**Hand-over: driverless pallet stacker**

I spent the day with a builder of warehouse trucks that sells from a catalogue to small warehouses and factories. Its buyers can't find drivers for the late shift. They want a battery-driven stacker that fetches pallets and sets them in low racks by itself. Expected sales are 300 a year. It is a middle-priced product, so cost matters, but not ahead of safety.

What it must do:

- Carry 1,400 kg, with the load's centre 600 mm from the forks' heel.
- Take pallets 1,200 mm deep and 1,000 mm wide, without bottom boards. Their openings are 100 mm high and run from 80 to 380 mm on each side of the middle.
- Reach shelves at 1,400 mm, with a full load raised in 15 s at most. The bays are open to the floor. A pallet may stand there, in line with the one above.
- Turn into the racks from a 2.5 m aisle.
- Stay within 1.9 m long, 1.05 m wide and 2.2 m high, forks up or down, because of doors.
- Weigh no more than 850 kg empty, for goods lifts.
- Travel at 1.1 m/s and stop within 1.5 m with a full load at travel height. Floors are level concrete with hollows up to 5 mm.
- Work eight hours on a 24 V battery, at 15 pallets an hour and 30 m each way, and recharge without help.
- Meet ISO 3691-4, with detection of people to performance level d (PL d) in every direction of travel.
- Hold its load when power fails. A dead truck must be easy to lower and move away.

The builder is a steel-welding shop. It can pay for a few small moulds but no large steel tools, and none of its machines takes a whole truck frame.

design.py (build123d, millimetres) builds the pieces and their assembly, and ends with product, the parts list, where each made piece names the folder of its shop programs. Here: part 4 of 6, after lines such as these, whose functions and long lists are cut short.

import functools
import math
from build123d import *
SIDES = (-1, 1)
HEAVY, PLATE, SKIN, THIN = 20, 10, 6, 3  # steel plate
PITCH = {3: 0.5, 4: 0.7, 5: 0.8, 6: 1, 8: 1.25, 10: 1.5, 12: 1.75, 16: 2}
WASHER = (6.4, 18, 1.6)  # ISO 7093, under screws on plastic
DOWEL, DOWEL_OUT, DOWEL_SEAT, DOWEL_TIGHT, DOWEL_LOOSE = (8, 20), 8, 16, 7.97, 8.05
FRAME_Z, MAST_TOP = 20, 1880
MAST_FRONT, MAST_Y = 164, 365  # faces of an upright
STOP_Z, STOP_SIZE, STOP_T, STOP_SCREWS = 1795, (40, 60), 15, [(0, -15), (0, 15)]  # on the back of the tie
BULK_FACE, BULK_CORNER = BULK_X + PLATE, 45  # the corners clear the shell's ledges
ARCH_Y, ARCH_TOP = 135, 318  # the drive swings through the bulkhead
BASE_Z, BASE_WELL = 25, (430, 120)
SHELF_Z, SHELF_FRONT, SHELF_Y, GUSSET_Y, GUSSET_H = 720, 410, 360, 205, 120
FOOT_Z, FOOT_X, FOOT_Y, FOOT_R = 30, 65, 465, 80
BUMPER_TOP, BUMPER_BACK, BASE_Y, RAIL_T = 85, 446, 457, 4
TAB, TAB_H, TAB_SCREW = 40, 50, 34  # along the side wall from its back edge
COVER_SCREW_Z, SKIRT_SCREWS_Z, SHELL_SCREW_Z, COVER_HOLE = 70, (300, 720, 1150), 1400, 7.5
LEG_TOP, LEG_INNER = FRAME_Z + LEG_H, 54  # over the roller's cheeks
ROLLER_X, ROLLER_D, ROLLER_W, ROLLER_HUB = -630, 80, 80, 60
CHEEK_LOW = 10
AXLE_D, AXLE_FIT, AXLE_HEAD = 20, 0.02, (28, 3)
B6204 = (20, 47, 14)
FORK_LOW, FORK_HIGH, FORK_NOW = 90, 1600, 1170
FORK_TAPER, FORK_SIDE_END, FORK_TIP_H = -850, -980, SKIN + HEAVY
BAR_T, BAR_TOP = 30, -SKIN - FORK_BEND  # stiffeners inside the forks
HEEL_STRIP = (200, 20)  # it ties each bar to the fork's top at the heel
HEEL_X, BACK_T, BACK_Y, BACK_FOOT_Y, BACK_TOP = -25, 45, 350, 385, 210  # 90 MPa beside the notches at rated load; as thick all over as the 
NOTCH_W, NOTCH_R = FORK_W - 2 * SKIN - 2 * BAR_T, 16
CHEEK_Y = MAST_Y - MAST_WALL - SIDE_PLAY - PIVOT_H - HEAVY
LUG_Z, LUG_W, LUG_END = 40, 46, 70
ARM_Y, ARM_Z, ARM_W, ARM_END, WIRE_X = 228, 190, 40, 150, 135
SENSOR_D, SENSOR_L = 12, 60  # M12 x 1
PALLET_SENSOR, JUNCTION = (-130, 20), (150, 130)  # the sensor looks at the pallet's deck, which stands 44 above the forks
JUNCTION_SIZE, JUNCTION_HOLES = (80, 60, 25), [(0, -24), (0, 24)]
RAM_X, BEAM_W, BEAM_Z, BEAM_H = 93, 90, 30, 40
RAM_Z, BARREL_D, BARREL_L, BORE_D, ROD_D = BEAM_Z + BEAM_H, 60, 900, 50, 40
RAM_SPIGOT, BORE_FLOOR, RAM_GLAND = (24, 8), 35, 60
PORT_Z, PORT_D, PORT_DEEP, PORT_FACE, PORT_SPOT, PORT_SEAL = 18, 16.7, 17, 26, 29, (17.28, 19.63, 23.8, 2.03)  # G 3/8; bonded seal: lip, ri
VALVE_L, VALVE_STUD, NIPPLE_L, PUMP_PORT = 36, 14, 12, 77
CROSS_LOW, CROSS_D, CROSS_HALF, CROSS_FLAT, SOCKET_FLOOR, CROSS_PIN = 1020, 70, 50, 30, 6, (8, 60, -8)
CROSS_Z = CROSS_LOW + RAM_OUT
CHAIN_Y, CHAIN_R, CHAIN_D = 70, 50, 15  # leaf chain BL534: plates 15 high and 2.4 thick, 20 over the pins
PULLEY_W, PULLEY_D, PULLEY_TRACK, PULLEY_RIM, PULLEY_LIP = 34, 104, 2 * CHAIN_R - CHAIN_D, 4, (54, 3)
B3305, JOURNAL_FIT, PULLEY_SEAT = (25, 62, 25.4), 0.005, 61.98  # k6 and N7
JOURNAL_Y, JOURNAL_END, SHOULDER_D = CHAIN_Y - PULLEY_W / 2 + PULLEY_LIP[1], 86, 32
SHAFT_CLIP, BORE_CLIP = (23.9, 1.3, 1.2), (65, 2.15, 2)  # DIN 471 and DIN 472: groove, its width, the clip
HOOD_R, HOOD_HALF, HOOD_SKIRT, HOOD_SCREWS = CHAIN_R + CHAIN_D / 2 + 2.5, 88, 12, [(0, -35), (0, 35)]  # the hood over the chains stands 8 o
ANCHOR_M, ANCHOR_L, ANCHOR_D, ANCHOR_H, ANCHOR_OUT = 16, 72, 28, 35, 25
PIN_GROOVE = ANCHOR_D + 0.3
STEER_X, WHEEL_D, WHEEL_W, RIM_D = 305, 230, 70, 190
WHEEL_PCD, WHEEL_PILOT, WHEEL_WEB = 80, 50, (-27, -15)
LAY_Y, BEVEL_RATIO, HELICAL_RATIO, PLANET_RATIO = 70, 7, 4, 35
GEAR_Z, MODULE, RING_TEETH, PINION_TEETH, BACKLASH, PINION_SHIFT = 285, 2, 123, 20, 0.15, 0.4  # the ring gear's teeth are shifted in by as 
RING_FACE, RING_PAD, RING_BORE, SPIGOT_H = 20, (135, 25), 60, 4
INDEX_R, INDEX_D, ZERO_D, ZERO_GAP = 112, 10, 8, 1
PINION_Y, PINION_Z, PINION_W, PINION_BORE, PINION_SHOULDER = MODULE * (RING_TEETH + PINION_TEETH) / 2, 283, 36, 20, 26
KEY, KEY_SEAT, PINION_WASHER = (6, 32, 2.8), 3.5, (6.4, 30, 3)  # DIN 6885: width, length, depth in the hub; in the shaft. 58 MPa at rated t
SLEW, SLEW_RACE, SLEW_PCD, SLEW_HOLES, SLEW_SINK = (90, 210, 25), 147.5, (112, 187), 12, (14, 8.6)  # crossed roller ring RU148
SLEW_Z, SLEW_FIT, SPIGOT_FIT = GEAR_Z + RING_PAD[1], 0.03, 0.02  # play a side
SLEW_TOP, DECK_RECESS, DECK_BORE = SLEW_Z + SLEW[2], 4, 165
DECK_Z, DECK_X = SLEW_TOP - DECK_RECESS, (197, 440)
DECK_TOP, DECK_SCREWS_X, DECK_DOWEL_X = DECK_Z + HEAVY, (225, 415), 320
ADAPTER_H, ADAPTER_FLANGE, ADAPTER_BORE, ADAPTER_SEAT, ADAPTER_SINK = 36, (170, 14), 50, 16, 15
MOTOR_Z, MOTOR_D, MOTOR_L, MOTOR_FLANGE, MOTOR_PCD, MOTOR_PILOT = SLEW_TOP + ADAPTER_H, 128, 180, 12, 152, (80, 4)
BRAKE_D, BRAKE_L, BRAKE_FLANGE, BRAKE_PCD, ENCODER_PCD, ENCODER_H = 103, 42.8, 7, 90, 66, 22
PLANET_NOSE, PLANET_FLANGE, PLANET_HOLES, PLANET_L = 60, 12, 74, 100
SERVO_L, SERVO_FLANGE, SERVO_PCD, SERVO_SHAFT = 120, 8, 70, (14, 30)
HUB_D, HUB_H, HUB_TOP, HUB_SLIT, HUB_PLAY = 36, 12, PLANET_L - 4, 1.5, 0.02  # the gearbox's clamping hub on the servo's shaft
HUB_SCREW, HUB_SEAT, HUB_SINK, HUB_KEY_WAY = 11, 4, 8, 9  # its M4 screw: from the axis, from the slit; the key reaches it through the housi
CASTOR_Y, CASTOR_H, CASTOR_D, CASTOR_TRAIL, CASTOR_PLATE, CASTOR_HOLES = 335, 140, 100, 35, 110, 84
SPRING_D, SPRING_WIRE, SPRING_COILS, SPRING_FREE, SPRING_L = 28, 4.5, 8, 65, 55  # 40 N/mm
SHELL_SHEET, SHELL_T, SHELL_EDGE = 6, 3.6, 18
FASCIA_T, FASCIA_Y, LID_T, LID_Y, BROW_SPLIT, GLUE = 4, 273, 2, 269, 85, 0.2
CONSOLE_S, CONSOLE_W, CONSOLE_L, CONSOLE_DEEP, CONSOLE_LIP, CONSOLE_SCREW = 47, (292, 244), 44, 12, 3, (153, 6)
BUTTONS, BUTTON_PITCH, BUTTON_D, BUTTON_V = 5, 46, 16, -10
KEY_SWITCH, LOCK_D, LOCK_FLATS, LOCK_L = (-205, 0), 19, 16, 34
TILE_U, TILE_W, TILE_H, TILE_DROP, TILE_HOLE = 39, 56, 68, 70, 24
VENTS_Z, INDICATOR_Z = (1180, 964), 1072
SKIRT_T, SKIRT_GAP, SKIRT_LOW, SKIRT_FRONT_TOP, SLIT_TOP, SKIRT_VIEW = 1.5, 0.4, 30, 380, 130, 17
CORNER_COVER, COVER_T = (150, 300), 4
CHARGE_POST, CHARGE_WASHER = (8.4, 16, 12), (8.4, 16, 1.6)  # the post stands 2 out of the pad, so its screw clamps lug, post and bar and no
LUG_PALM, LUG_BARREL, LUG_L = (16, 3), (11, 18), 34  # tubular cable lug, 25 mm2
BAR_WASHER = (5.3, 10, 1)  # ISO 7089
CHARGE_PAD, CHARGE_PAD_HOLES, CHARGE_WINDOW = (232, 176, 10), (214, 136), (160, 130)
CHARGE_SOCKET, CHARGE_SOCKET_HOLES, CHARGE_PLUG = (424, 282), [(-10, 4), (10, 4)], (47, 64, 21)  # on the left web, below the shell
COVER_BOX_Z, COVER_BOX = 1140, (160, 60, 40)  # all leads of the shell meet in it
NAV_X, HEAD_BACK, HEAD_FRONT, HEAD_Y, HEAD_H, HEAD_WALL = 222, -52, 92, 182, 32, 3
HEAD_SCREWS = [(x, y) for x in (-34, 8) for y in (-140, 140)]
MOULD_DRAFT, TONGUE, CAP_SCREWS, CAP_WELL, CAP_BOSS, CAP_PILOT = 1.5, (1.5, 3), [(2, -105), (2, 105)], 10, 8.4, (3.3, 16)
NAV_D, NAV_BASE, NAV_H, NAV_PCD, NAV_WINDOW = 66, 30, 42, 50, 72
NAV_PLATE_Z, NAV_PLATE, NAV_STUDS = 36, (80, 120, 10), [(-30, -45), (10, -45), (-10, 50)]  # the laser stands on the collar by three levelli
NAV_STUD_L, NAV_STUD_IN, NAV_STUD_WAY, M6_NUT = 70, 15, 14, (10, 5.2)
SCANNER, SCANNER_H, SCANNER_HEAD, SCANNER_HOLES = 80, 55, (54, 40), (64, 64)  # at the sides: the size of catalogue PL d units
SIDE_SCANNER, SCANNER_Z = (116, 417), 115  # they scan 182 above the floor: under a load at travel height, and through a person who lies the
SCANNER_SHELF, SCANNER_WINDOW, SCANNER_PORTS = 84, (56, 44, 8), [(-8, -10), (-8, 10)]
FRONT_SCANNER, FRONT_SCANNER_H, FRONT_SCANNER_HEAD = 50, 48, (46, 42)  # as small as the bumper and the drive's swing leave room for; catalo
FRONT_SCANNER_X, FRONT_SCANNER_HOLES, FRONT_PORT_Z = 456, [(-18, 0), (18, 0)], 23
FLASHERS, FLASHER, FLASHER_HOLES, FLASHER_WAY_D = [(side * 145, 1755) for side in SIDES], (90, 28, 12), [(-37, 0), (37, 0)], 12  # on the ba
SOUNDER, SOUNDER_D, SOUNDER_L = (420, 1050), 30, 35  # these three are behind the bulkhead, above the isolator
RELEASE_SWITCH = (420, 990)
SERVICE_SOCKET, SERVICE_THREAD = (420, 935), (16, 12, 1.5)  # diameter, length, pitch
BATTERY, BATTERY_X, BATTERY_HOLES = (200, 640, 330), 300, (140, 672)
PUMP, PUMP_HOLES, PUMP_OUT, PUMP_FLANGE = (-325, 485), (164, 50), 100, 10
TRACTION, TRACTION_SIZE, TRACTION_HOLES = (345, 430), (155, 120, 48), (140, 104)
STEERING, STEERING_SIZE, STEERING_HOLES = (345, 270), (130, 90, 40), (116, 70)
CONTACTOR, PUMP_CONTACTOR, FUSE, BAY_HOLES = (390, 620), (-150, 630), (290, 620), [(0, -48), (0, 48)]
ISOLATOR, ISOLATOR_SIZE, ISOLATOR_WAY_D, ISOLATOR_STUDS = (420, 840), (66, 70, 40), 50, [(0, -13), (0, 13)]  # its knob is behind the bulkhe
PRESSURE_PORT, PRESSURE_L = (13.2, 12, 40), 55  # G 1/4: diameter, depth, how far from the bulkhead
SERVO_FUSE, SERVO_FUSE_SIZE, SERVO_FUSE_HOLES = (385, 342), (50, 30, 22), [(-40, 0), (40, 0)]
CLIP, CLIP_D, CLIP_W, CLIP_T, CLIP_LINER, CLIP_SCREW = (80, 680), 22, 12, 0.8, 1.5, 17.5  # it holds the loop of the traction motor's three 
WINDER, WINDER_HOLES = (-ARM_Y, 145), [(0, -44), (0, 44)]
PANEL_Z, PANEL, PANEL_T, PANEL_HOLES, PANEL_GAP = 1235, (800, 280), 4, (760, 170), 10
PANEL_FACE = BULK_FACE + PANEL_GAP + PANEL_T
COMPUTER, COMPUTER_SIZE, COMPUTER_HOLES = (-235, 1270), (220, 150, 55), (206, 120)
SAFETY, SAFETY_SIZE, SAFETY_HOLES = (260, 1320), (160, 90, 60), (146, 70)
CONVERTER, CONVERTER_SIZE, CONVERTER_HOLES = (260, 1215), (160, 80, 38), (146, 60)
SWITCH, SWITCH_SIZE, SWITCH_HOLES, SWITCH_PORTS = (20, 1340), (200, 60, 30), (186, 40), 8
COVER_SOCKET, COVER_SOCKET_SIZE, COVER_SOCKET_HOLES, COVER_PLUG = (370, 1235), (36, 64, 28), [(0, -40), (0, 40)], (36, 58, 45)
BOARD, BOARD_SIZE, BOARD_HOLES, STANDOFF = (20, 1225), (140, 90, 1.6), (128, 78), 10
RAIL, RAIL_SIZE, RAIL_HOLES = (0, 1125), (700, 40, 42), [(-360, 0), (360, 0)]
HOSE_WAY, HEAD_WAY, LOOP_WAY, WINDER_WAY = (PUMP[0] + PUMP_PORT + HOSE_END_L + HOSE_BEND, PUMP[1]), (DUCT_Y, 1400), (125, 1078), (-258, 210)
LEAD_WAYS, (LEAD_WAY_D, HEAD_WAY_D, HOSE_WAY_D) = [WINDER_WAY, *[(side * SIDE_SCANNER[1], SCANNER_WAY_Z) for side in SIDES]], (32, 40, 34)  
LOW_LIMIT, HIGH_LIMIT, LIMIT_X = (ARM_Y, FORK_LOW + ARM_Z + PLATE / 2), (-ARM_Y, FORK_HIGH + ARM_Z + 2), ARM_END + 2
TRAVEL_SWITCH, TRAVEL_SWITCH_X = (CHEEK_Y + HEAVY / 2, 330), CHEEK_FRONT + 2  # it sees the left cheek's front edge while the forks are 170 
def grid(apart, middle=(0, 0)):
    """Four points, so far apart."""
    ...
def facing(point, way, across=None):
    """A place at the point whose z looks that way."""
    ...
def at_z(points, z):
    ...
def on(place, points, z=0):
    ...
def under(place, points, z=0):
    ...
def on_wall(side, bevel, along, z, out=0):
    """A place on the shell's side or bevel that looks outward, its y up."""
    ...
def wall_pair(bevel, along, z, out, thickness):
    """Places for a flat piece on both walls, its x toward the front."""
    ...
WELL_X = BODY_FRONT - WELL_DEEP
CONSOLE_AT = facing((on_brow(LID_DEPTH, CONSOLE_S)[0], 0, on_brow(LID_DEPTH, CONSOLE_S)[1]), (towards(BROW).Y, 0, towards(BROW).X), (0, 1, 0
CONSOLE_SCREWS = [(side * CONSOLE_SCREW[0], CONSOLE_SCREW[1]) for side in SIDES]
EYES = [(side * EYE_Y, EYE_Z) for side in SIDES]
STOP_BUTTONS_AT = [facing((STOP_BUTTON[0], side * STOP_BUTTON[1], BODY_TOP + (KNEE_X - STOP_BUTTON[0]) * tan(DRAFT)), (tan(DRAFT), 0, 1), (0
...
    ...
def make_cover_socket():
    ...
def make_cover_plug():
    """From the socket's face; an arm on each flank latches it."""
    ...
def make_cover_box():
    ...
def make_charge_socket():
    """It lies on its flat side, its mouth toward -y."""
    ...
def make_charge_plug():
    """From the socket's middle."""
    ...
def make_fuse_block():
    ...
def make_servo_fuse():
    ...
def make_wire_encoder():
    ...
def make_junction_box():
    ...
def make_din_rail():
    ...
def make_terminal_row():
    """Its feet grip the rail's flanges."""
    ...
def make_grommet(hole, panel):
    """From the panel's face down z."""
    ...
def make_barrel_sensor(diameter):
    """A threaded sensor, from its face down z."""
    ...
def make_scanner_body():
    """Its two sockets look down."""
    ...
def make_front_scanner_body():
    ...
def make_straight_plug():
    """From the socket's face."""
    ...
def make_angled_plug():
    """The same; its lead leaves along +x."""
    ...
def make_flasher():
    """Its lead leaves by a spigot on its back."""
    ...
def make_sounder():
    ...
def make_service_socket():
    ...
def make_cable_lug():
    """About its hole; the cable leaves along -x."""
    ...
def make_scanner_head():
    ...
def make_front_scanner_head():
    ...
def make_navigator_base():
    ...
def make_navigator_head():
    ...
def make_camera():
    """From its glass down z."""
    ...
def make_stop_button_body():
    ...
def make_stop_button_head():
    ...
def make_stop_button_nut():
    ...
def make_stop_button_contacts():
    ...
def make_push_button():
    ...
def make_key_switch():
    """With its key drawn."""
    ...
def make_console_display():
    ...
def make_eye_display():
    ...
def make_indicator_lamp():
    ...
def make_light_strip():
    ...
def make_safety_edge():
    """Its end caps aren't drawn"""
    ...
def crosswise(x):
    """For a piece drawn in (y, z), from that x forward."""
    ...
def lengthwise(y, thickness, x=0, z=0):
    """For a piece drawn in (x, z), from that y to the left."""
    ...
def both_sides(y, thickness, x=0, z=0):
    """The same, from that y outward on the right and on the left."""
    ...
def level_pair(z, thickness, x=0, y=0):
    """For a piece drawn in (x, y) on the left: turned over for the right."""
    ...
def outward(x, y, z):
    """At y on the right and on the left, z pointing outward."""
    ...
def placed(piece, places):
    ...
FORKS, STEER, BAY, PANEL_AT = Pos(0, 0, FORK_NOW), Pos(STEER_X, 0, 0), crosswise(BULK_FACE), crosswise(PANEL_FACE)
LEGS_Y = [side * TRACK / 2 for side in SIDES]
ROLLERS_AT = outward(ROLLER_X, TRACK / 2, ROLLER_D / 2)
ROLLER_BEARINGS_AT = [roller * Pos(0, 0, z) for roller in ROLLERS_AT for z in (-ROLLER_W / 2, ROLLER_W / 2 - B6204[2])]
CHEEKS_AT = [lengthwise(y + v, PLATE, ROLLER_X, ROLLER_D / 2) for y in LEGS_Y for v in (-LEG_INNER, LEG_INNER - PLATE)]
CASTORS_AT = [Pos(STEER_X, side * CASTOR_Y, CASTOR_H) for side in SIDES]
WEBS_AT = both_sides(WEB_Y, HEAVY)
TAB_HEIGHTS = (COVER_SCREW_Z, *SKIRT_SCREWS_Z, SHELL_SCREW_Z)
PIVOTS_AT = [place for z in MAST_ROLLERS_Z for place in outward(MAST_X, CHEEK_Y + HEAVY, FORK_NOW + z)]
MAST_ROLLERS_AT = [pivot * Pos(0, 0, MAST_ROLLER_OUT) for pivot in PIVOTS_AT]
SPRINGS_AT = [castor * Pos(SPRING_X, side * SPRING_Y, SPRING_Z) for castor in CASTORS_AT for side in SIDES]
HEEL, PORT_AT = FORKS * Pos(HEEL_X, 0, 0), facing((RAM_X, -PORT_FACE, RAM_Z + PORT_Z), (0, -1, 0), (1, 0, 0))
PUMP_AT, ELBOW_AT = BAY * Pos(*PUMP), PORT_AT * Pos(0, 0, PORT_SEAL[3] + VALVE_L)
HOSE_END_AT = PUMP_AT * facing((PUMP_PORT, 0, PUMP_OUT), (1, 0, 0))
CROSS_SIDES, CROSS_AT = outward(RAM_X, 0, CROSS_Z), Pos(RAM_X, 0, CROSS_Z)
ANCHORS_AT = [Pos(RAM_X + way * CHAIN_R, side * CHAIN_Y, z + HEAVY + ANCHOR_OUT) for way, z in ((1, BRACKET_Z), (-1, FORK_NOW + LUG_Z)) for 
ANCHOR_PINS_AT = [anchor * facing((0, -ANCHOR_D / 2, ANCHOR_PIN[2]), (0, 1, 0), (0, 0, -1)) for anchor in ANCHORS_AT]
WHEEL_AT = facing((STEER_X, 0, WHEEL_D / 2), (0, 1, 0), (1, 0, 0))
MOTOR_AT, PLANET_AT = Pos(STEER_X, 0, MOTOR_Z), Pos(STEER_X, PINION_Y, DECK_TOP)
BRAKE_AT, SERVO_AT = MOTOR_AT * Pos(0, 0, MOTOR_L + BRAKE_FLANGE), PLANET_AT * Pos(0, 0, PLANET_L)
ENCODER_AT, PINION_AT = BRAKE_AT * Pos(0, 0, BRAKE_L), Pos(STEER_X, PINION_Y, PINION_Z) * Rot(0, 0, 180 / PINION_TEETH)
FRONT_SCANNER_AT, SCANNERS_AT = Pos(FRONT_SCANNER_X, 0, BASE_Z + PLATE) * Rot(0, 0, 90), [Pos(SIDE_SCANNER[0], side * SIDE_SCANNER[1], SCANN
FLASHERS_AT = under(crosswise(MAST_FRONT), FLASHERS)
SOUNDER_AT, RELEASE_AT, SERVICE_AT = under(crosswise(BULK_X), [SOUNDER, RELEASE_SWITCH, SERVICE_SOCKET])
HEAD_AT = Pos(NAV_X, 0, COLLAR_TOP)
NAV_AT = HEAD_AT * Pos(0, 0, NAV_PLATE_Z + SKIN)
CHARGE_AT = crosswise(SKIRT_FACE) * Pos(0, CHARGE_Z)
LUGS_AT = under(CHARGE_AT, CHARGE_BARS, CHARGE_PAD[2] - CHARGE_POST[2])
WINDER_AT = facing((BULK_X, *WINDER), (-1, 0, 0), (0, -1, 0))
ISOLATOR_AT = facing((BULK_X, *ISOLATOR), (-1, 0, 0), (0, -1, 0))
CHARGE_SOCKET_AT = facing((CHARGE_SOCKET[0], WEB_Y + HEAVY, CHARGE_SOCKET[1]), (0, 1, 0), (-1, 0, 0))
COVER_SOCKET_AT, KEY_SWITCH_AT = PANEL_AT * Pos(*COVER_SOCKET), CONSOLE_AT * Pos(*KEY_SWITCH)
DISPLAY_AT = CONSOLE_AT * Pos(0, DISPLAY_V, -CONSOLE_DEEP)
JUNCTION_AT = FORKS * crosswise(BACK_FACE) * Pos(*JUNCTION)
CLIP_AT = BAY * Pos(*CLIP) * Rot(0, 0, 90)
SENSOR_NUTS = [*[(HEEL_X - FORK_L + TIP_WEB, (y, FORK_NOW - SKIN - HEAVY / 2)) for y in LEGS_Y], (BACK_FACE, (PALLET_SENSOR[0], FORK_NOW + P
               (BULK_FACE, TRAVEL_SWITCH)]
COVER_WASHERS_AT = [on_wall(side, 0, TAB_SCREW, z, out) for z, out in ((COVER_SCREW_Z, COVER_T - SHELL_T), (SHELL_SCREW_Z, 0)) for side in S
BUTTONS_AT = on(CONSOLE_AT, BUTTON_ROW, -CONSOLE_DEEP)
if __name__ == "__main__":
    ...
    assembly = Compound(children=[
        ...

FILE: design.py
        Pos(0, 0, SHELF_Z) * make_battery_shelf(),  # Battery shelf-1
        *placed(make_shelf_gusset(), both_sides(GUSSET_Y, PLATE, BULK_FACE, SHELF_Z)),  # Shelf gusset
        Pos(0, 0, BASE_Z + PLATE) * make_bumper_rail(),  # Bumper rail-1
        *placed(make_bumper_top(), level_pair(BUMPER_TOP - THIN, THIN)),  # Bumper top
        *placed(make_foot_plate(), level_pair(FOOT_Z, PLATE)),  # Foot plate
        *placed(make_scanner_shelf(), level_pair(SCANNER_Z - PLATE, PLATE, SIDE_SCANNER[0], MAST_Y + PLATE)),  # Scanner shelf
        *placed(make_cover_tab(), [on_wall(side, 0, TAB_SCREW, z, -SHELL_T - PLATE) * Rot(0, 0, 90 + side * 90) for z in TAB_HEIGHTS for side in SIDES]),  # Cover tab
        Pos(0, 0, FRAME_Z) * make_drive_guard(),  # Drive guard-1
        Pos(0, 0, ARCH_TOP + 4) * make_drive_guard_lid(),  # Drive guard lid-1
        *placed(make_top_stop(), on(crosswise(MAST_FRONT - STOP_T), STOPS)),  # Top stop
        *placed(make_button_screw(10, 25), under(crosswise(MAST_FRONT - STOP_T), STOP_TAPS)),  # Stop screw

        *placed(make_roller_hub(), ROLLERS_AT),  # Roller hub
        *placed(make_roller_tyre(), ROLLERS_AT),  # Roller tyre
        *placed(make_inner_ring(*B6204), ROLLER_BEARINGS_AT),  # Roller bearing inner
        *placed(make_outer_ring(*B6204), ROLLER_BEARINGS_AT),  # Roller bearing outer
        *placed(make_roller_sleeve(), [roller * Pos(0, 0, B6204[2] - ROLLER_W / 2) for roller in ROLLERS_AT]),  # Roller sleeve
        *placed(make_roller_spacer(), [roller * turn * Pos(0, 0, ROLLER_W / 2) for roller in ROLLERS_AT for turn in (Rot(180, 0, 0), Rot())]),  # Roller spacer
        *placed(make_roller_axle(), [roller * Pos(0, 0, LEG_INNER) * Rot(180, 0, 0) for roller in ROLLERS_AT]),  # Roller axle
        *placed(make_set_screw(6, 16), [cheek * LOCK_TAP * Pos(0, 0, 16 + CHEEK_LOW - (ROLLER_D - AXLE_D + AXLE_FIT) / 2) for cheek in CHEEKS_AT]),  # Axle lock screw
        *placed(make_castor_shim(), CASTORS_AT),  # Castor shim
        *placed(make_castor_plate(), CASTORS_AT),  # Castor plate
        *placed(make_castor_fork(), CASTORS_AT),  # Castor fork
        *placed(make_castor_arm(), CASTORS_AT),  # Castor arm
        *placed(make_castor_spring(), SPRINGS_AT),  # Castor spring
        *placed(make_castor_wheel(), outward(STEER_X - CASTOR_TRAIL, CASTOR_Y, CASTOR_D / 2)),  # Castor wheel
        *placed(make_cap_screw(8, 20), [spot for castor in CASTORS_AT for spot in under(castor, grid((CASTOR_HOLES, CASTOR_HOLES)), -SKIN)]),  # Castor screw

        HEEL * crosswise(0) * make_back_plate(),  # Back plate-1
        *placed(make_fork(), [HEEL * crosswise(0) * Pos(y, 0) for y in LEGS_Y]),  # Fork
        *placed(make_fork_bar(), [lengthwise(y + v, BAR_T, HEEL_X, FORK_NOW) for y in LEGS_Y for v in (-NOTCH_W / 2 - BAR_T, NOTCH_W / 2)]),  # Fork bar
        *placed(make_heel_strip(), [HEEL * Pos(0, y + side * (NOTCH_W + HEEL_STRIP[1]) / 2, BAR_TOP) for y in LEGS_Y for side in SIDES]),  # Heel strip
        *placed(make_fork_shoe(), [HEEL * Pos(FORK_SIDE_END, y, -SKIN - HEAVY) for y in LEGS_Y]),  # Fork shoe
        *placed(make_carriage_cheek(), both_sides(CHEEK_Y, HEAVY, z=FORK_NOW)),  # Carriage cheek
        *placed(make_chain_lug(), [FORKS * Pos(0, side * CHAIN_Y, LUG_Z) for side in SIDES]),  # Chain lug
        *placed(make_carriage_arm(), [FORKS * Pos(0, side * ARM_Y, ARM_Z) for side in SIDES]),  # Carriage arm
        *placed(make_mast_pivot(), PIVOTS_AT),  # Mast roller pivot
        *placed(make_mast_roller(), MAST_ROLLERS_AT),  # Mast roller
        *placed(make_barrel_sensor(SENSOR_D), [HEEL * Pos(FORK_SIDE_END + 2, y, -SKIN - HEAVY) * TIP_SENSOR_AT for y in LEGS_Y]),  # Fork tip sensor
        facing((HEEL_X + 1, PALLET_SENSOR[0], FORK_NOW + PALLET_SENSOR[1]), (-1, 0, 0)) * make_barrel_sensor(SENSOR_D),  # Pallet sensor-1
        JUNCTION_AT * make_junction_box(),  # Junction box-1
        *placed(make_button_screw(4, 10), on(JUNCTION_AT, JUNCTION_HOLES, THIN)),  # Junction screw

        Pos(RAM_X, 0, RAM_Z) * make_ram_barrel(),  # Ram barrel-1
        CROSS_AT * make_ram_rod(),  # Ram rod-1
        Pos(RAM_X, 0, BEAM_Z) * Rot(180, 0, 0) * make_cap_screw(10, 50),  # Ram screw-1
        PORT_AT * make_seal_ring(),  # Port seal ring-1
        PORT_AT * make_seal_lip(),  # Port seal lip-1
        PORT_AT * Pos(0, 0, PORT_SEAL[3]) * make_burst_valve(),  # Hose burst valve-1
        ELBOW_AT * make_hose_elbow(),  # Hose elbow-1
        HOSE_END_AT * make_hose_end(),  # Hose end-1
        CROSS_SIDES[0] * make_crosshead(),  # Crosshead-1
        facing((RAM_X - CROSS_PIN[1] / 2, 0, CROSS_Z + CROSS_PIN[2]), (1, 0, 0)) * make_dowel(*CROSS_PIN[:2]),  # Crosshead pin-1
        *placed(make_chain_pulley(), [side * Pos(0, 0, CHAIN_Y - PULLEY_W / 2) for side in CROSS_SIDES]),  # Chain pulley
        *placed(make_inner_ring(*B3305), [side * Pos(0, 0, JOURNAL_Y) for side in CROSS_SIDES]),  # Pulley bearing inner
        *placed(make_outer_ring(*B3305), [side * Pos(0, 0, JOURNAL_Y) for side in CROSS_SIDES]),  # Pulley bearing outer
        *placed(make_circlip(SHAFT_CLIP[0], 30, SHAFT_CLIP[2]), [side * Pos(0, 0, JOURNAL_Y + B3305[2] + 0.05) for side in CROSS_SIDES]),  # Shaft circlip
        *placed(make_circlip(55, BORE_CLIP[0], BORE_CLIP[2]), [side * Pos(0, 0, JOURNAL_Y + B3305[2] + 0.05) for side in CROSS_SIDES]),  # Bore circlip
        CROSS_SIDES[0] * make_chain_hood(),  # Chain hood-1
        *placed(make_ring(8.4, 16, HOOD_R - CROSS_FLAT), on(CROSS_AT, HOOD_SCREWS, CROSS_FLAT)),  # Hood spacer
        *placed(make_cap_screw(8, 50), on(CROSS_AT, HOOD_SCREWS, HOOD_R + THIN)),  # Hood screw
        *placed(make_chain_anchor(), ANCHORS_AT),  # Chain anchor
        *placed(make_chain_pin(), ANCHOR_PINS_AT),  # Anchor pin
        *placed(make_pin_clip(), [place * Pos(0, 0, PIN_GROOVE) for place in ANCHOR_PINS_AT]),  # Anchor pin clip
        *placed(make_nut(ANCHOR_M, 24, 8), [anchor * Pos(0, 0, -ANCHOR_OUT) for anchor in ANCHORS_AT]),  # Anchor lock nut
        *placed(make_nut(ANCHOR_M, 24, 14.8), [anchor * Pos(0, 0, -ANCHOR_OUT - HEAVY) * Rot(180, 0, 0) for anchor in ANCHORS_AT]),  # Anchor nut
        *placed(make_split_pin(), [anchor * SPLIT_PIN_AT for anchor in ANCHORS_AT]),  # Anchor split pin
        PUMP_AT * make_power_unit(),  # Power unit-1
        PUMP_AT * PRESSURE_AT * make_pressure_switch(),  # Slack chain switch-1
        *placed(make_cap_screw(8, 20), on(BAY, PUMP_TAPS, PUMP_FLANGE)),  # Power unit screw

        STEER * Pos(0, 0, DECK_Z) * make_drive_deck(),  # Drive deck-1
        *placed(make_cap_screw(10, 40), on(STEER, DECK_HOLES, DECK_TOP)),  # Deck screw
        *placed(make_dowel(*DOWEL), on(STEER, DECK_DOWELS, DECK_Z + DOWEL_OUT - DOWEL[1])),  # Deck dowel
        STEER * Pos(0, 0, SLEW_Z) * make_slewing_outer(),  # Slewing ring outer-1
        STEER * Pos(0, 0, SLEW_Z) * make_slewing_inner(),  # Slewing ring inner-1
        *placed(make_cap_screw(8, 30), under(STEER, OUTER_HOLES, SLEW_Z + SLEW_SINK[1])),  # Slewing screw
        STEER * Pos(0, 0, GEAR_Z) * Rot(0, 0, 90) * make_ring_gear(),  # Ring gear-1
        STEER * Pos(*GEARBOX_DOWEL[0], GEAR_Z - DOWEL_OUT) * make_dowel(*DOWEL),  # Gear dowel-1
        STEER * Pos(0, 0, SLEW_TOP) * make_motor_adapter(),  # Motor adapter-1
        *placed(make_cap_screw(8, 80), on(STEER, INNER_HOLES, SLEW_TOP + ADAPTER_SEAT)),  # Turret screw
        STEER * Pos(0, 0, WHEEL_D / 2) * make_gearbox_housing(),  # Gearbox housing-1
        STEER * Pos(0, 0, WHEEL_D / 2) * make_gearbox_output(),  # Gearbox output-1
        STEER * Pos(0, LAY_Y, GEAR_Z - 23) * make_gearbox_layshaft(),  # Gearbox layshaft-1
        STEER * Pos(0, 0, GEAR_Z) * make_gearbox_input(),  # Gearbox input-1
        WHEEL_AT * make_wheel_rim(),  # Wheel rim-1
        WHEEL_AT * make_wheel_tyre(),  # Wheel tyre-1
        *placed(make_cap_screw(10, 25), under(WHEEL_AT, WHEEL_HOLES, WHEEL_WEB[0])),  # Wheel screw
        MOTOR_AT * make_traction_stator(),  # Traction stator-1
        MOTOR_AT * make_traction_rotor(),  # Traction rotor-1
        *placed(make_cap_screw(8, 25), on(MOTOR_AT, MOTOR_HOLES, MOTOR_FLANGE)),  # Motor screw
        MOTOR_AT * Pos(0, 0, MOTOR_L) * make_brake_flange(),  # Brake flange-1
        BRAKE_AT * make_brake_body(),  # Brake body-1
        BRAKE_AT * make_brake_disc(),  # Brake disc-1
        *placed(make_cap_screw(5, 60), on(BRAKE_AT, BRAKE_HOLES, BRAKE_L)),  # Brake screw
        ENCODER_AT * make_encoder_housing(),  # Encoder housing-1
        ENCODER_AT * Pos(0, 0, 2) * make_encoder_magnet(),  # Encoder magnet-1
        *placed(make_button_screw(4, 10), on(ENCODER_AT, ENCODER_HOLES, THIN)),  # Encoder screw
        PLANET_AT * make_planet_housing(),  # Steering gearbox-1
        PINION_AT * Pos(0, 0, DECK_TOP - PINION_Z) * make_planet_output(),  # Steering shaft-1
        PLANET_AT * make_planet_sun(),  # Steering sun-1
        PLANET_AT * HUB_SCREW_AT * make_cap_screw(4, 12),  # Hub screw-1
        *placed(make_cap_screw(6, 25), on(STEER, PLANET_TAPS, DECK_TOP + PLANET_FLANGE)),  # Steering gearbox screw
        SERVO_AT * make_servo_stator(),  # Steering stator-1
        SERVO_AT * make_servo_rotor(),  # Steering rotor-1
        *placed(make_cap_screw(5, 16), on(SERVO_AT, SERVO_HOLES, SERVO_FLANGE)),  # Servo screw
        PINION_AT * make_steering_pinion(),  # Steering pinion-1
        PINION_AT * Pos(PINION_BORE / 2 - KEY_SEAT, 0, PINION_W / 2) * Rot(0, 90, 0) * make_key(),  # Pinion key-1
        PINION_AT * Pos(0, 0, -PINION_WASHER[2]) * make_ring(*PINION_WASHER),  # Pinion washer-1
        PINION_AT * Pos(0, 0, -PINION_WASHER[2]) * Rot(180, 0, 0) * make_cap_screw(6, 16),  # Pinion screw-1
        STEER * Pos(0, -INDEX_R, GEAR_Z + RING_FACE + ZERO_GAP) * Rot(180, 0, 0) * make_barrel_sensor(ZERO_D),  # Zero switch-1
        STEER * Pos(0, -INDEX_R, DECK_TOP) * make_nut(ZERO_D, 13, 4),  # Zero switch nut-1

        Pos(BATTERY_X, 0, SHELF_Z + PLATE) * make_battery(),  # Battery-1
        *placed(make_cap_screw(8, 16), at_z(BATTERY_TAPS, SHELF_Z + PLATE + 4)),  # Battery screw
        BAY * Pos(*TRACTION) * make_traction_controller(),  # Traction controller-1
        BAY * Pos(*STEERING) * make_steering_controller(),  # Steering controller-1
        BAY * Pos(*CONTACTOR) * make_contactor(),  # Main contactor-1
        BAY * Pos(*PUMP_CONTACTOR) * make_contactor(),  # Pump contactor-1
        BAY * Pos(*FUSE) * make_fuse_block(),  # Main fuse-1
        BAY * Pos(*SERVO_FUSE) * make_servo_fuse(),  # Steering fuse-1
        *placed(make_cap_screw(6, 16), on(BAY, BAY_TAPS, 8)),  # Controller screw
        ISOLATOR_AT * make_isolator_body(),  # Isolator body-1
        ISOLATOR_AT * Pos(0, 0, ISOLATOR_SIZE[2]) * make_isolator_knob(),  # Isolator knob-1
        *placed(make_cap_screw(6, 16), on(ISOLATOR_AT, BAY_HOLES, 8)),  # Isolator screw
        CHARGE_SOCKET_AT * make_charge_socket(),  # Charge socket-1
        *placed(make_cap_screw(5, 35), on(CHARGE_SOCKET_AT, CHARGE_SOCKET_HOLES, CHARGE_PLUG[2])),  # Charge socket screw
        CHARGE_SOCKET_AT * make_charge_plug(),  # Charge plug-1
        CLIP_AT * make_clip_band(),  # Cable clip band-1
        CLIP_AT * make_clip_liner(),  # Cable clip liner-1
        CLIP_AT * Pos(CLIP_SCREW, 0, 2 * CLIP_T + 0.2) * make_cap_screw(5, 10),  # Cable clip screw-1
        WINDER_AT * make_wire_encoder(),  # Height encoder-1
        *placed(make_cap_screw(6, 16), on(WINDER_AT, WINDER_HOLES, 8)),  # Height encoder screw
        *placed(make_barrel_sensor(SENSOR_D), [facing((LIMIT_X, *limit), (-1, 0, 0)) for limit in (LOW_LIMIT, HIGH_LIMIT)]),  # Limit switch
        facing((TRAVEL_SWITCH_X, *TRAVEL_SWITCH), (-1, 0, 0)) * make_barrel_sensor(SENSOR_D),  # Travel height switch-1
        *placed(make_nut(SENSOR_D, 17, 4), [crosswise(x) * Pos(*at) for x, at in SENSOR_NUTS]),  # Sensor nut
        crosswise(PANEL_FACE - PANEL_T) * make_electrical_panel(),  # Electrical panel-1
        *placed(make_ring(6.4, 12, PANEL_GAP), on(BAY, PANEL_TAPS)),  # Panel spacer
        *placed(make_cap_screw(6, 20), on(PANEL_AT, PANEL_TAPS)),  # Panel screw
        PANEL_AT * Pos(*COMPUTER) * make_computer(),  # Computer-1
        PANEL_AT * Pos(*SAFETY) * make_safety_controller(),  # Safety controller-1
        PANEL_AT * Pos(*CONVERTER) * make_converter(),  # Converter-1
        PANEL_AT * Pos(*SWITCH) * make_network_switch(),  # Network switch-1
        COVER_SOCKET_AT * make_cover_socket(),  # Cover socket-1
        COVER_SOCKET_AT * Pos(0, 0, COVER_SOCKET_SIZE[2]) * make_cover_plug(),  # Cover plug-1
        PANEL_AT * Pos(*RAIL) * make_din_rail(),  # Terminal rail-1
        *placed(make_button_screw(4, 6), on(PANEL_AT, RAIL_TAPS, 1)),  # Rail screw
        PANEL_AT * Pos(*RAIL) * make_terminal_row(),  # Terminal row-1
        *placed(make_button_screw(4, 8), on(PANEL_AT, DEVICE_TAPS, THIN)),  # Device screw
        *placed(make_standoff(), on(PANEL_AT, BOARD_TAPS)),  # Standoff
        PANEL_AT * Pos(*BOARD, STANDOFF) * make_io_board(),  # IO board-1
        *placed(make_button_screw(3, 6), on(PANEL_AT, BOARD_TAPS, STANDOFF + BOARD_SIZE[2])),  # Board screw
        *placed(make_scanner_body(), SCANNERS_AT),  # Scanner body
        *placed(make_scanner_head(), [scanner * Pos(0, 0, SCANNER_H) for scanner in SCANNERS_AT]),  # Scanner head
        *placed(make_button_screw(5, 16), [spot for scanner in SCANNERS_AT for spot in under(scanner, grid(SCANNER_HOLES), -PLATE)]),  # Scanner screw
        *placed(make_angled_plug(), [spot for scanner in SCANNERS_AT for spot in under(scanner, SCANNER_PORTS)]),  # Scanner plug
        FRONT_SCANNER_AT * make_front_scanner_body(),  # Front scanner body-1
        FRONT_SCANNER_AT * Pos(0, 0, FRONT_SCANNER_H) * make_front_scanner_head(),  # Front scanner head-1
        *placed(make_button_screw(4, 16), under(FRONT_SCANNER_AT, FRONT_SCANNER_HOLES, -PLATE)),  # Front scanner screw
        *placed(make_straight_plug(), [FRONT_SCANNER_AT * port for port in FRONT_PORTS_AT]),  # Front scanner plug
        *placed(make_flasher(), FLASHERS_AT),  # Flasher
        *placed(make_button_screw(4, 10), [spot for flasher in FLASHERS_AT for spot in on(flasher, FLASHER_HOLES, THIN)]),  # Flasher screw
        SOUNDER_AT * make_sounder(),  # Sounder-1
        BAY * Pos(*SOUNDER) * make_nut(SOUNDER_D, 36, 5),  # Sounder nut-1
        RELEASE_AT * make_key_switch(),  # Brake release switch-1
        BAY * Pos(*RELEASE_SWITCH) * make_nut(LOCK_D, 22, 3),  # Brake release nut-1
        SERVICE_AT * make_service_socket(),  # Service socket-1
        Pos(0, 0, BASE_Z + 2) * make_safety_edge(),  # Safety edge-1
        *placed(make_grommet(LEAD_WAY_D, PLATE), on(BAY, LEAD_WAYS)),  # Lead grommet
        *placed(make_grommet(HOSE_WAY_D, PLATE), on(BAY, [HOSE_WAY, LOOP_WAY])),  # Hose grommet
        BAY * Pos(*HEAD_WAY) * make_grommet(HEAD_WAY_D, PLATE),  # Mast grommet-1

        HEAD_AT * make_head_housing(),  # Head housing-1
        *placed(make_ring(*WASHER), on(HEAD_AT, HEAD_SCREWS, HEAD_WALL)),  # Head washer
        *placed(make_button_screw(6, 16), on(HEAD_AT, HEAD_SCREWS, HEAD_WALL + WASHER[2])),  # Head screw
        HEAD_AT * CAMERA_AT * Pos(0, 0, -HEAD_WALL) * make_camera(),  # Depth camera-1
        *placed(make_button_screw(4, 8), [HEAD_AT * screw for screw in CAMERA_SCREWS_AT]),  # Camera screw
        HEAD_AT * Pos(0, 0, HEAD_H) * make_head_cap(),  # Head cap-1

        *placed(make_tapping_screw(), under(HEAD_AT, CAP_SCREWS, HEAD_H - HEAD_WALL)),  # Head cap screw
        *placed(make_stud(6, NAV_STUD_L), on(HEAD_AT, NAV_STUDS, NAV_STUD_L - NAV_STUD_IN)),  # Levelling stud
        *placed(make_nut(6, *M6_NUT), [nut for z in (0, NAV_PLATE_Z - M6_NUT[1], NAV_PLATE_Z + SKIN) for nut in on(HEAD_AT, NAV_STUDS, z)]),  # Levelling nut
        NAV_AT * Pos(0, 0, -SKIN) * make_laser_plate(),  # Laser plate-1
        NAV_AT * make_navigator_base(),  # Navigation laser base-1
        NAV_AT * Pos(0, 0, NAV_BASE) * make_navigator_head(),  # Navigation laser head-1
        *placed(make_button_screw(4, 12), under(NAV_AT, NAV_HOLES, -SKIN)),  # Laser screw

        Pos() * make_shell(),  # Shell-1
        Plane.XZ.location * make_top_cover(),  # Top cover-1
        Plane.XZ.location * make_fascia(),  # Fascia-1
        *placed(make_eye_lens(), on(crosswise(WELL_X), EYES)),  # Eye lens
        *placed(make_eye_display(), on(crosswise(WELL_X - SHELL_T), EYES)),  # Eye display
        crosswise(WELL_X) * make_light_strip(),  # Light strip-1
        *placed(make_vent(), [place for z in VENTS_Z for place in wall_pair(1, TILE_U, z, 0, COVER_T)]),  # Vent
        *placed(make_indicator_lens(), wall_pair(1, TILE_U, INDICATOR_Z, 0, COVER_T)),  # Indicator lens
        *placed(make_indicator_lamp(), TILE_HOLES_AT[-2:]),  # Indicator lamp
        CONSOLE_AT * make_console(),  # Console-1
        *placed(make_clinch_nut(), under(CONSOLE_AT, CONSOLE_SCREWS, -LID_T)),  # Console nut
        *placed(make_button_screw(4, 8), on(CONSOLE_AT, CONSOLE_SCREWS, CONSOLE_LIP)),  # Console screw
        *placed(make_push_button(), BUTTONS_AT),  # Push button
        *placed(make_nut(BUTTON_D, 19, 3), [button * Pos(0, 0, -THIN - 3) for button in BUTTONS_AT]),  # Push button nut
        DISPLAY_AT * make_console_display(),  # Console display-1
        KEY_SWITCH_AT * make_key_switch(),  # Key switch-1
        KEY_SWITCH_AT * Pos(0, 0, -LID_T - 3) * make_nut(LOCK_D, 22, 3),  # Key switch nut-1
        crosswise(WELL_X - SHELL_T) * Pos(0, COVER_BOX_Z) * make_cover_box(),  # Cover box-1
        *placed(make_stop_button_body(), STOP_BUTTONS_AT),  # Stop button body
        *placed(make_stop_button_head(), STOP_BUTTONS_AT),  # Stop button head
        *placed(make_stop_button_nut(), [button * Pos(0, 0, 2 - SHELL_T) for button in STOP_BUTTONS_AT]),  # Stop button nut
        *placed(make_stop_button_contacts(), STOP_BUTTONS_AT),  # Stop button contacts
        *placed(make_corner_cover(), wall_pair(0, 0, 0, -SHELL_T, COVER_T)),  # Corner cover
        *placed(make_ring(*WASHER), COVER_WASHERS_AT),  # Cover washer
        *placed(make_button_screw(6, 12), [washer * Pos(0, 0, WASHER[2]) for washer in COVER_WASHERS_AT]),  # Cover screw
        Pos() * make_skirt(),  # Skirt-1
        *placed(make_button_screw(6, 12), [on_wall(side, 0, TAB_SCREW, z, SKIRT_GAP + SKIRT_T) for z in SKIRT_SCREWS_Z for side in SIDES] + [web * WEB_FRONT_TAP * Pos(0, 0, SKIRT_T) for web in WEBS_AT]),  # Skirt screw
        Plane.XZ.location * make_slit_liner(),  # Slit liner-1
        CHARGE_AT * make_charge_pad(),  # Charge pad-1
        *placed(make_button_screw(4, 10), under(CHARGE_AT, grid(CHARGE_PAD_HOLES), -SKIRT_T)),  # Charge pad screw
        *placed(make_charge_bar(), on(CHARGE_AT, CHARGE_BARS, CHARGE_PAD[2])),  # Charge bar
        *placed(make_ring(*BAR_WASHER), under(CHARGE_AT, CHARGE_STUDS)),  # Charge bar washer
        *placed(make_button_screw(5, 20), under(CHARGE_AT, CHARGE_STUDS, -BAR_WASHER[2])),  # Charge bar screw
        *placed(make_ring(*CHARGE_POST), under(CHARGE_AT, CHARGE_BARS, CHARGE_PAD[2])),  # Charge post
        *placed(make_cable_lug(), LUGS_AT),  # Charge lug
        *placed(make_ring(*CHARGE_WASHER), [lug * Pos(0, 0, LUG_PALM[1]) for lug in LUGS_AT]),  # Charge washer
        *placed(make_button_screw(8, 25), [lug * Pos(0, 0, LUG_PALM[1] + CHARGE_WASHER[2]) for lug in LUGS_AT]),  # Charge post screw
    ])

    # ------------------------------------------------------------ product

    def some(name, *numbers):
        return [f"{name}-{k}" for k in numbers]

    def each(name, count):
        return some(name, *range(1, count + 1))

    def one(*names):
        return [f"{name}-1" for name in names]

    def made(name, material, finish, **more):
        return {name: {"folder": name.lower().replace(" ", "_"), "material": material, "finish": finish, **more}}

    def unit(title, material, finish, grams, threads=()):
        return {"bought": title, "material": material, "finish": finish, "grams": grams, **({"threads": list(threads)} if threads else {})}

    def thread(size, start, end, male=False, pitch=None):
        return {"male": male, "d": size, "pitch": pitch or PITCH[size], "from": list(start), "to": list(end)}

    def tapped(size, points, top, bottom):
        return [thread(size, (u, v, top), (u, v, bottom)) for u, v in points]

    def sensor(title, diameter=SENSOR_D):
        return unit(title, "brass", "nickel", 3 * diameter, [thread(diameter, (0, 0, 0), (0, 0, -SENSOR_L), True, 1)])

    def hinge(name, parent, at, axis, **more):
        return {"name": name, "type": "hinge", "on": parent, "moves": name, "at": list(at), "axis": list(axis), **more}

    def put(copies, way=(0, 0, 1), travel=100):
        return {"put": [copies] if isinstance(copies, str) else copies, "from": [round(v, 4) for v in way], "travel": travel}

    def group(name, *steps):
        return {"group": name, "steps": list(steps)}

    def pairs(name, travel, first=1, turn=1):
        """Two copies, each from its own side."""
        return [put(f"{name}-{first + k}", (0, side * turn, 0), travel) for k, side in enumerate(SIDES)]

    def normal(place, way=1):
        return tuple(Plane(place).z_dir * way)

    GREY, DARK, STEEL, UP, DOWN, FRONT, BACK = "#58595c paint", "#2b2c2e paint", "structural steel S355", (0, 0, 1), (0, 0, -1), (1, 0, 0), (-1, 0, 0)
    LEFT, RIGHT, NAMES = (0, 1, 0), (0, -1, 0), ("right", "left")
    WELDED = ("Bulkhead", "Leg", "Roller cheek", "Leg nose", "Ram beam", "Upright", "Doubler", "Side plate", "Mast stay", "Mast tie", "Mast collar", "Cable duct", "Ram bracket", "Base plate", "Web",
              "Castor deck", "Battery shelf", "Shelf gusset", "Bumper rail", "Bumper top", "Foot plate", "Scanner shelf", "Cover tab", "Drive guard", "Drive guard lid",
              "Back plate", "Fork", "Fork bar", "Heel strip", "Fork shoe", "Carriage cheek", "Chain lug", "Carriage arm")
    # Screws in the mast, the carriage, the running gear and the drive go in with threadlocker.
    SCREWS = {"ISO4762 M4x12": ["Hub screw"], "ISO4762 M5x16": ["Servo screw"], "ISO4762 M5x35": ["Charge socket screw"], "ISO4762 M5x60": ["Brake screw"],
              "ISO4762 M6x16": ["Pinion screw", "Controller screw", "Height encoder screw", "Isolator screw"], "ISO4762 M6x20": ["Panel screw"],
              "ISO4762 M6x25": ["Steering gearbox screw"], "ISO4762 M8x16": ["Battery screw"], "ISO4762 M8x20": ["Castor screw", "Power unit screw"], "ISO4762 M8x25": ["Motor screw"],
              "ISO4762 M8x30": ["Slewing screw"], "ISO4762 M8x80": ["Turret screw"], "ISO4762 M10x25": ["Wheel screw"], "ISO4762 M10x40": ["Deck screw"], "ISO4762 M10x50": ["Ram screw"],
              "ISO4762 M8x50": ["Hood screw"], "ISO7380 M3x6": ["Board screw"], "ISO7380 M4x6": ["Rail screw"], "ISO7380 M4x8": ["Console screw", "Device screw", "Camera screw"], "ISO7380 M4x12": ["Laser screw"],
              "ISO7380 M4x10": ["Junction screw", "Encoder screw", "Charge pad screw", "Flasher screw"], "ISO7380 M4x16": ["Front scanner screw"], "ISO4762 M5x10": ["Cable clip screw"], "ISO7380 M6x12": ["Cover screw", "Skirt screw"],
              "ISO7380 M5x16": ["Scanner screw"], "ISO7380 M5x20": ["Charge bar screw"], "ISO7089 M5": ["Charge bar washer"],
              "ISO7380 M6x16": ["Head screw"], "ISO7380 M8x25": ["Charge post screw"], "ISO7380 M10x25": ["Stop screw"], "ISO7089 M8": ["Charge washer"], "ISO4026 M6x16": ["Axle lock screw"], "TAPPING 4.2x16": ["Head cap screw"],
              "ISO4032 M16": ["Anchor nut"], "ISO4035 M16": ["Anchor lock nut"], "DIN6799 4": ["Anchor pin clip"], "CLINCH M4": ["Console nut"], "ROD M6x70": ["Levelling stud"], "ISO4032 M6": ["Levelling nut"],
              "ISO2338 8x60": ["Crosshead pin"], "ISO2338 8x20": ["Deck dowel", "Gear dowel"], "BEARING 6204": ["Roller bearing inner", "Roller bearing outer"]}
    LOAD_ROLLER = "pallet truck load roller 80 x 80, polyurethane on steel, seats 47, 900 kg"
    CASTOR = f"spring-loaded swivel castor, top plate 110 x 110, 100 x 42 polyurethane, 400 kg, travel 14; two springs, wire {SPRING_WIRE}, {SPRING_COILS} coils, free length {SPRING_FREE}, 40 N/mm"
    COMBINED = "combined mast roller 88.4 with adjustable side roller, weld-in stub 45, sealed for life, 22 kN on its track"
    CYLINDER = "hydraulic cylinder 50/40 x 770, single acting, with breather, spigot foot, 180 bar"
    PULLEY_BEARING = "double-row ball bearing 3305-2RS, 25 x 62 x 25.4, static 20 kN"
    SLEWING = "crossed roller ring RU148, 90 x 210 x 25, 12 counterbored holes in each ring, sealed, static 76.8 kN"
    GEARBOX = "helical bevel wheel gearbox 28:1, oil filled, 400 N m, wheel load 1120 kg"
    WHEEL = "drive wheel 230 x 70, polyurethane on cast iron, 5 holes on 80, 1120 kg"
    MOTOR = "brushless traction motor 24 V 1570 W, 5 N m at 3000 rpm, 12.5 N m peak"
    BRAKE = "spring-applied brake 8 N m, set to 6 by its adjusting ring, 24 V, bore 14, 103 x 49.8, with steel friction flange"
    ENCODER = "two-channel magnetic safety encoder, PL d, 1024 lines, 24 V, bore 14"
    PLANETARY = "planetary gearbox 35:1, size 80 with long output bearing, shaft 20, clamping hub 14, 110 N m"
    SERVO = "brushless servo motor 24 V 400 W, 1.27 N m at 3000 rpm, two-channel multi-turn absolute safety encoder, PL d"
    LASER = "safety laser scanner 270 degrees, PL d, 80 x 80 x 95, scan plane at 67, 24 V 6 W, Ethernet and two safety outputs on M12 sockets"
    FRONT_LASER = "compact safety laser scanner 270 degrees, 24 V 4 W, Ethernet and two safety outputs on M12 sockets"
    NAVIGATOR = "navigation laser scanner 360 degrees, 24 V 8 W, Ethernet"
    STOP_UNIT = "emergency stop button 22 mm, 40 mm head, twist release, 2 NC"
    BUTTON = "metal push button 16 mm, 24 V, 1 NO"
    BONDED_SEAL = "bonded seal G 3/8, 17.28 x 23.8 x 2.03, nitrile, 400 bar"
    P_CLIP = "P-clip 22 mm, band 12 wide, rubber-lined steel, M5"
    HOSE = "hydraulic hose DN6, 400 bar, with crimped G 3/8 swivel ends, one straight and one 90 degrees"
    ISOLATOR_UNIT = "battery isolator switch 250 A, 32 V, with a knob for a padlock"
    KEY_UNIT = "key switch 19 mm, 2 positions, key drawn in both, 24 V 4 A"
    RELEASE_UNIT = "key switch 19 mm, spring return, two changeover contacts, 24 V 4 A"
    SOUNDER_UNIT = "panel sounder 30 mm, 95 dB, pulsed tone, 24 V 0.5 W"
    CHARGE_CONNECTOR = "keyed two-pole battery plug and socket, 120 A"

    PIECES = {name: {"bought": size} for size, names in SCREWS.items() for name in names}
    for entry in (*[made(name, STEEL, GREY) for name in (*WELDED, "Top stop", "Drive deck")], made("Castor shim", "galvanised steel DX51D", "zinc steel"), made("Chain hood", STEEL, "zinc steel"), made("Laser plate", STEEL, "zinc steel"),
                  made("Roller axle", "alloy steel 42CrMo4", "zinc steel"), made("Roller sleeve", "mild steel S235", "blackened steel"), made("Roller spacer", "mild steel S235", "blackened steel"),
                  made("Crosshead", "alloy steel 42CrMo4", "blackened steel"), made("Chain pulley", "steel C45", "blackened steel"), made("Chain anchor", "alloy steel 42CrMo4", "zinc steel"),
                  made("Ring gear", "alloy steel 42CrMo4", "blackened steel"), made("Steering pinion", "alloy steel 42CrMo4", "blackened steel"), made("Motor adapter", "steel C45", "blackened steel"),
                  made("Shell", "ABS", "white plastic"), made("Skirt", "steel DC01", "#636467 paint"), made("Slit liner", "steel DC01", "#636467 paint"), made("Corner cover", "ABS", "white plastic"), made("Top cover", "steel DC01", "#3f4042 paint"),
                  made("Fascia", "acrylic", "#141414 plastic"), made("Eye lens", "acrylic", "white plastic"), made("Indicator lens", "acrylic", "#4fae3c plastic"), made("Vent", "ABS", "#55565a plastic"),
                  made("Console", "ABS", "black plastic"), made("Charge pad", "acetal (POM)", "black plastic"), made("Charge bar", "brass C260", "brass"),
                  made("Head housing", "ABS", "white plastic"), made("Head cap", "ABS", "#77787b plastic"), made("Electrical panel", "galvanised steel DX51D", "zinc steel"), made("IO board", "FR4", "green plastic")):
        PIECES.update(entry)
    PIECES.update({
        "Roller hub": unit(LOAD_ROLLER, "steel", "steel", 850), "Roller tyre": unit(LOAD_ROLLER, "polyurethane", "#d2b43c plastic", 210),
        "Castor plate": unit(CASTOR, "steel", "zinc steel", 800), "Castor fork": unit(CASTOR, "steel", "zinc steel", 1100), "Castor wheel": unit(CASTOR, "polyurethane", "#d2b43c plastic", 1100),
        "Castor arm": unit(CASTOR, "steel", "zinc steel", 480), "Castor spring": unit(CASTOR, "spring steel", "blackened steel", 90),
        "Mast roller pivot": unit(COMBINED, "structural steel S355", "steel", 880), "Mast roller": unit(COMBINED, "bearing steel", "ground steel", 820),
        "Hood spacer": unit("round spacer M8 x 30, bore 8.4, outside 16, steel", "steel", "zinc steel", 34), "Anchor pin": unit("headed connecting pin for leaf chain BL534, 5.95 x 31, hardened, with a groove", "hardened steel", "steel", 7),
        "Anchor split pin": {**unit("opened split pin ISO1234 4 x 25, in 16 mm pin, zinc-plated steel", "mild steel", "zinc steel", 3), "set": True},
        "Ram barrel": unit(CYLINDER, "steel", DARK, 7200, [thread(10, (0, 0, -RAM_SPIGOT[1]), (0, 0, 22 - RAM_SPIGOT[1])), thread(PORT_D, (0, -PORT_FACE, PORT_Z), (0, PORT_DEEP - PORT_FACE, PORT_Z), pitch=1.337)]),
        "Ram rod": unit(CYLINDER, "steel, hard chromed", "chrome", 9100),
        "Hose burst valve": unit("hose-burst valve G 3/8, 20 l/min, 350 bar", "steel", "zinc steel", 110, [thread(PORT_D, (0, 0, z), (0, 0, z - length), True, 1.337) for z, length in ((0, VALVE_STUD), (VALVE_L, NIPPLE_L))]),
        **{name: unit(HOSE, "steel", "zinc steel", grams, [thread(PORT_D, (0, 0, 0), (0, 0, -NIPPLE_L), pitch=1.337)]) for name, grams in (("Hose end", 95), ("Hose elbow", 115))},
        "Slack chain switch": unit("hydraulic pressure switch G 1/4, opens under 5 bar, bears 300 bar, 24 V", "steel", "zinc steel", 90, [thread(PRESSURE_PORT[0], (0, 0, 0), (0, 0, -PRESSURE_PORT[1]), True, 1.337)]),
        "Port seal ring": unit(BONDED_SEAL, "zinc steel", "zinc steel", 2.25), "Port seal lip": unit(BONDED_SEAL, "rubber NBR", "black rubber", 0.17),
        "Power unit": unit("hydraulic power unit 24 V 2200 W, 2.7 ml gear pump, 6 l tank, check, relief, proportional lowering and hand lowering valves, 180 bar", "aluminium", "#8d9094 paint", 21300,
                           [thread(PORT_D, (PUMP_PORT, 0, PUMP_OUT), (PUMP_PORT - NIPPLE_L, 0, PUMP_OUT), True, 1.337),
                            thread(PRESSURE_PORT[0], PRESSURE_AT.position, (PRESSURE_AT * Pos(0, 0, -PRESSURE_PORT[1] - 3)).position, pitch=1.337)]),
        "Pulley bearing inner": unit(PULLEY_BEARING, "bearing steel", "ground steel", 110), "Pulley bearing outer": unit(PULLEY_BEARING, "bearing steel", "ground steel", 240),
        "Shaft circlip": {**unit("shaft circlip DIN 471 25 x 1.2, groove 23.9 x 1.3", "spring steel", "blackened steel", 2), "flexible": True},
        "Bore circlip": {**unit("bore circlip DIN 472 62 x 2, groove 65 x 2.15", "spring steel", "blackened steel", 12), "flexible": True},
        "Slewing ring outer": unit(SLEWING, "bearing steel", "ground steel", 3040), "Slewing ring inner": unit(SLEWING, "bearing steel", "ground steel", 1860),
        "Gearbox housing": unit(GEARBOX, "cast iron", DARK, 13000, tapped(8, INNER_HOLES, GEAR_Z - WHEEL_D / 2, GEAR_Z - WHEEL_D / 2 - 16)),
        "Gearbox output": unit(GEARBOX, "steel", "steel", 3700, [thread(10, (u, WHEEL_WEB[1], v), (u, 0, v)) for u, v in WHEEL_HOLES]),
        "Gearbox layshaft": unit(GEARBOX, "steel", "steel", 1700), "Gearbox input": unit(GEARBOX, "steel", "steel", 400),
        "Wheel rim": unit(WHEEL, "cast iron", DARK, 5200), "Wheel tyre": unit(WHEEL, "polyurethane", "#d2b43c plastic", 1100),
        "Traction stator": unit(MOTOR, "aluminium", DARK, 8500, tapped(5, BRAKE_HOLES, MOTOR_L, MOTOR_L - 12)), "Traction rotor": unit(MOTOR, "steel", "steel", 4200),
        "Brake body": unit(BRAKE, "steel", "zinc steel", 1360, tapped(4, ENCODER_HOLES, BRAKE_L, BRAKE_L - 10)), "Brake disc": unit(BRAKE, "steel", "black", 145), "Brake flange": unit(BRAKE, "steel", "ground steel", 410),
        "Encoder housing": unit(ENCODER, "aluminium", "aluminium", 90), "Encoder magnet": unit(ENCODER, "steel", "steel", 25),
        "Steering gearbox": unit(PLANETARY, "steel", "blackened steel", 2300, tapped(5, SERVO_HOLES, PLANET_L, PLANET_L - 12)),
        "Steering shaft": unit(PLANETARY, "steel", "steel", 900, tapped(6, [(0, 0)], PINION_Z + 0.5 - DECK_TOP, PINION_Z + 18.5 - DECK_TOP)),
        "Steering sun": unit(PLANETARY, "steel", "steel", 130, [thread(4, *[(HUB_SCREW_AT * Pos(0, 0, -HUB_SEAT - depth)).position for depth in (HUB_SLIT / 2, HUB_D / 2 - 4)])]),
        "Steering stator": unit(SERVO, "aluminium", "black paint", 1000), "Steering rotor": unit(SERVO, "steel", "steel", 380),
        "Pinion key": unit("parallel key DIN6885 A 6 x 6 x 32, steel C45", "steel", "steel", 9), "Pinion washer": unit("shaft end washer 6.4 x 30 x 3", "steel", "zinc steel", 16),
        "Zero switch": sensor("inductive proximity switch M8 x 1, 24 V", ZERO_D), "Limit switch": sensor("inductive proximity switch M12 x 1, 24 V, 4 mm"),
        "Travel height switch": sensor("fail-safe inductive switch M12 x 1, PL d, two safety outputs, 24 V, 0.5 to 4 mm"),
        "Fork tip sensor": sensor("photoelectric sensor M12 x 1, 24 V, 300 mm"), "Pallet sensor": sensor("photoelectric sensor M12 x 1, 24 V, 100 mm"),
        "Sensor nut": unit("sensor lock nut M12 x 1, 17 across flats", "brass", "nickel", 4, [thread(SENSOR_D, (0, 0, 0), (0, 0, 4), pitch=1)]),
        "Zero switch nut": unit("sensor lock nut M8 x 1, 13 across flats", "brass", "nickel", 3, [thread(ZERO_D, (0, 0, 0), (0, 0, 4), pitch=1)]),
        "Junction box": unit("sensor distribution box, four M8 ports, 24 V", "PA6", "black plastic", 90),
        "Height encoder": unit("draw-wire encoder 2000 mm, absolute, CANopen, 24 V", "aluminium", "aluminium", 450),
        "Battery": unit("lithium iron phosphate battery 24 V 180 Ah with management system, protection, thermistors and charging relay", "steel", "#27415f paint", 58000),
        "Traction controller": unit("traction motor controller 24 V 200 A, CANopen, safe torque off", "aluminium", "black paint", 1500),
        "Steering controller": unit("servo drive 24 V 60 A peak, CANopen, safe torque off", "aluminium", "black paint", 600),
        "Main contactor": unit("main contactor 24 V coil, 250 A", "PA6", "black plastic", 700), "Main fuse": unit("fuse holder with 250 A main fuse and 15 A control fuse, 32 V", "PA6", "#9a2a22 plastic", 200),
        "Pump contactor": unit("pump contactor, 24 V coil, 200 A", "PA6", "black plastic", 700),
        "Isolator body": unit(ISOLATOR_UNIT, "PA6", "black plastic", 380), "Isolator knob": unit(ISOLATOR_UNIT, "PA6", "#c0281e plastic", 40),
        "Key switch": unit(KEY_UNIT, "zinc", "chrome", 35, [thread(LOCK_D, (0, 0, 0), (0, 0, -14), True, 1)]), "Key switch nut": unit(KEY_UNIT, "brass", "nickel", 4, [thread(LOCK_D, (0, 0, 0), (0, 0, 3), pitch=1)]),
        "Brake release switch": unit(RELEASE_UNIT, "zinc", "chrome", 35, [thread(LOCK_D, (0, 0, 0), (0, 0, -14), True, 1)]), "Brake release nut": unit(RELEASE_UNIT, "brass", "nickel", 4, [thread(LOCK_D, (0, 0, 0), (0, 0, 3), pitch=1)]),
        "Sounder": unit(SOUNDER_UNIT, "PA6", "black plastic", 35, [thread(SOUNDER_D, (0, 0, 0), (0, 0, -20), True, 1.5)]), "Sounder nut": unit(SOUNDER_UNIT, "PA6", "black plastic", 3, [thread(SOUNDER_D, (0, 0, 0), (0, 0, 5), pitch=1.5)]),
        "Service socket": unit("panel socket M12 A, 12 pins, front mount M16 x 1.5, 30 V 1.5 A", "brass", "nickel", 25, [thread(SERVICE_THREAD[0], (0, 0, 0), (0, 0, -SERVICE_THREAD[1]), True, SERVICE_THREAD[2])]),
        "Flasher": unit("surface-mounted LED warning flasher 90 x 28, amber, 24 V 3 W", "PC", "#e89a1c plastic", 35),
        "Cover socket": unit("keyed rectangular panel socket, 32 poles, 10 A", "PA6", "grey plastic", 70), "Cover plug": unit("keyed rectangular cable plug with two latches, 32 poles, 10 A", "PA6", "grey plastic", 90),
        "Charge socket": unit(CHARGE_CONNECTOR, "PC", "red plastic", 80), "Charge plug": unit(CHARGE_CONNECTOR, "PC", "red plastic", 80),
        "Cover box": unit("passive distribution box, 14 keyed M8 ports and a trunk cable, 24 V", "PA6", "black plastic", 320),
        "Console display": unit("status display 100 x 16, CAN, 24 V 1 W", "PC", "#0a0a0a plastic", 25),
        "Steering fuse": unit("bolt-down fuse holder with 40 A slow fuse, 32 V", "PA6", "#9a2a22 plastic", 60), "Charge post": unit("round spacer M8 x 12, bore 8.4, outside 16, brass", "brass", "brass", 15),
        "Charge lug": unit("tubular cable lug 25 mm2, M8, tinned copper", "copper", "nickel", 14),
        "Cable clip band": unit(P_CLIP, "zinc steel", "zinc steel", 8.5), "Cable clip liner": {**unit(P_CLIP, "rubber", "black rubber", 2.2), "flexible": True},
        "Computer": unit("fanless navigation computer 24 V 35 W with wireless LAN and two CAN ports", "aluminium", "aluminium", 2000),
        "Safety controller": unit("two-channel safety controller 24 V 5 W, with two encoder inputs, 2 A safety outputs and a two-channel relay output of 4 A", "PA6", "#e0c020 plastic", 450), "Converter": unit("isolated DC converter 24 V to 24 V, 150 W", "aluminium", "aluminium", 550),
        "Network switch": unit("Ethernet switch, eight M12 ports, 24 V 4 W", "aluminium", "#30507a paint", 400), "Terminal rail": unit("DIN rail 35 x 7.5, cut to length", "steel", "zinc steel", 270),
        "Terminal row": unit("row of clip-on spring terminals, fuse terminals and a 20 A control relay, with end clamps, 24 V", "PA6", "grey plastic", 900),
        **{name: unit("large or penny washer ISO7093 M6, 18 x 1.6, zinc steel", "steel", "zinc steel", 3) for name in ("Head washer", "Cover washer")},
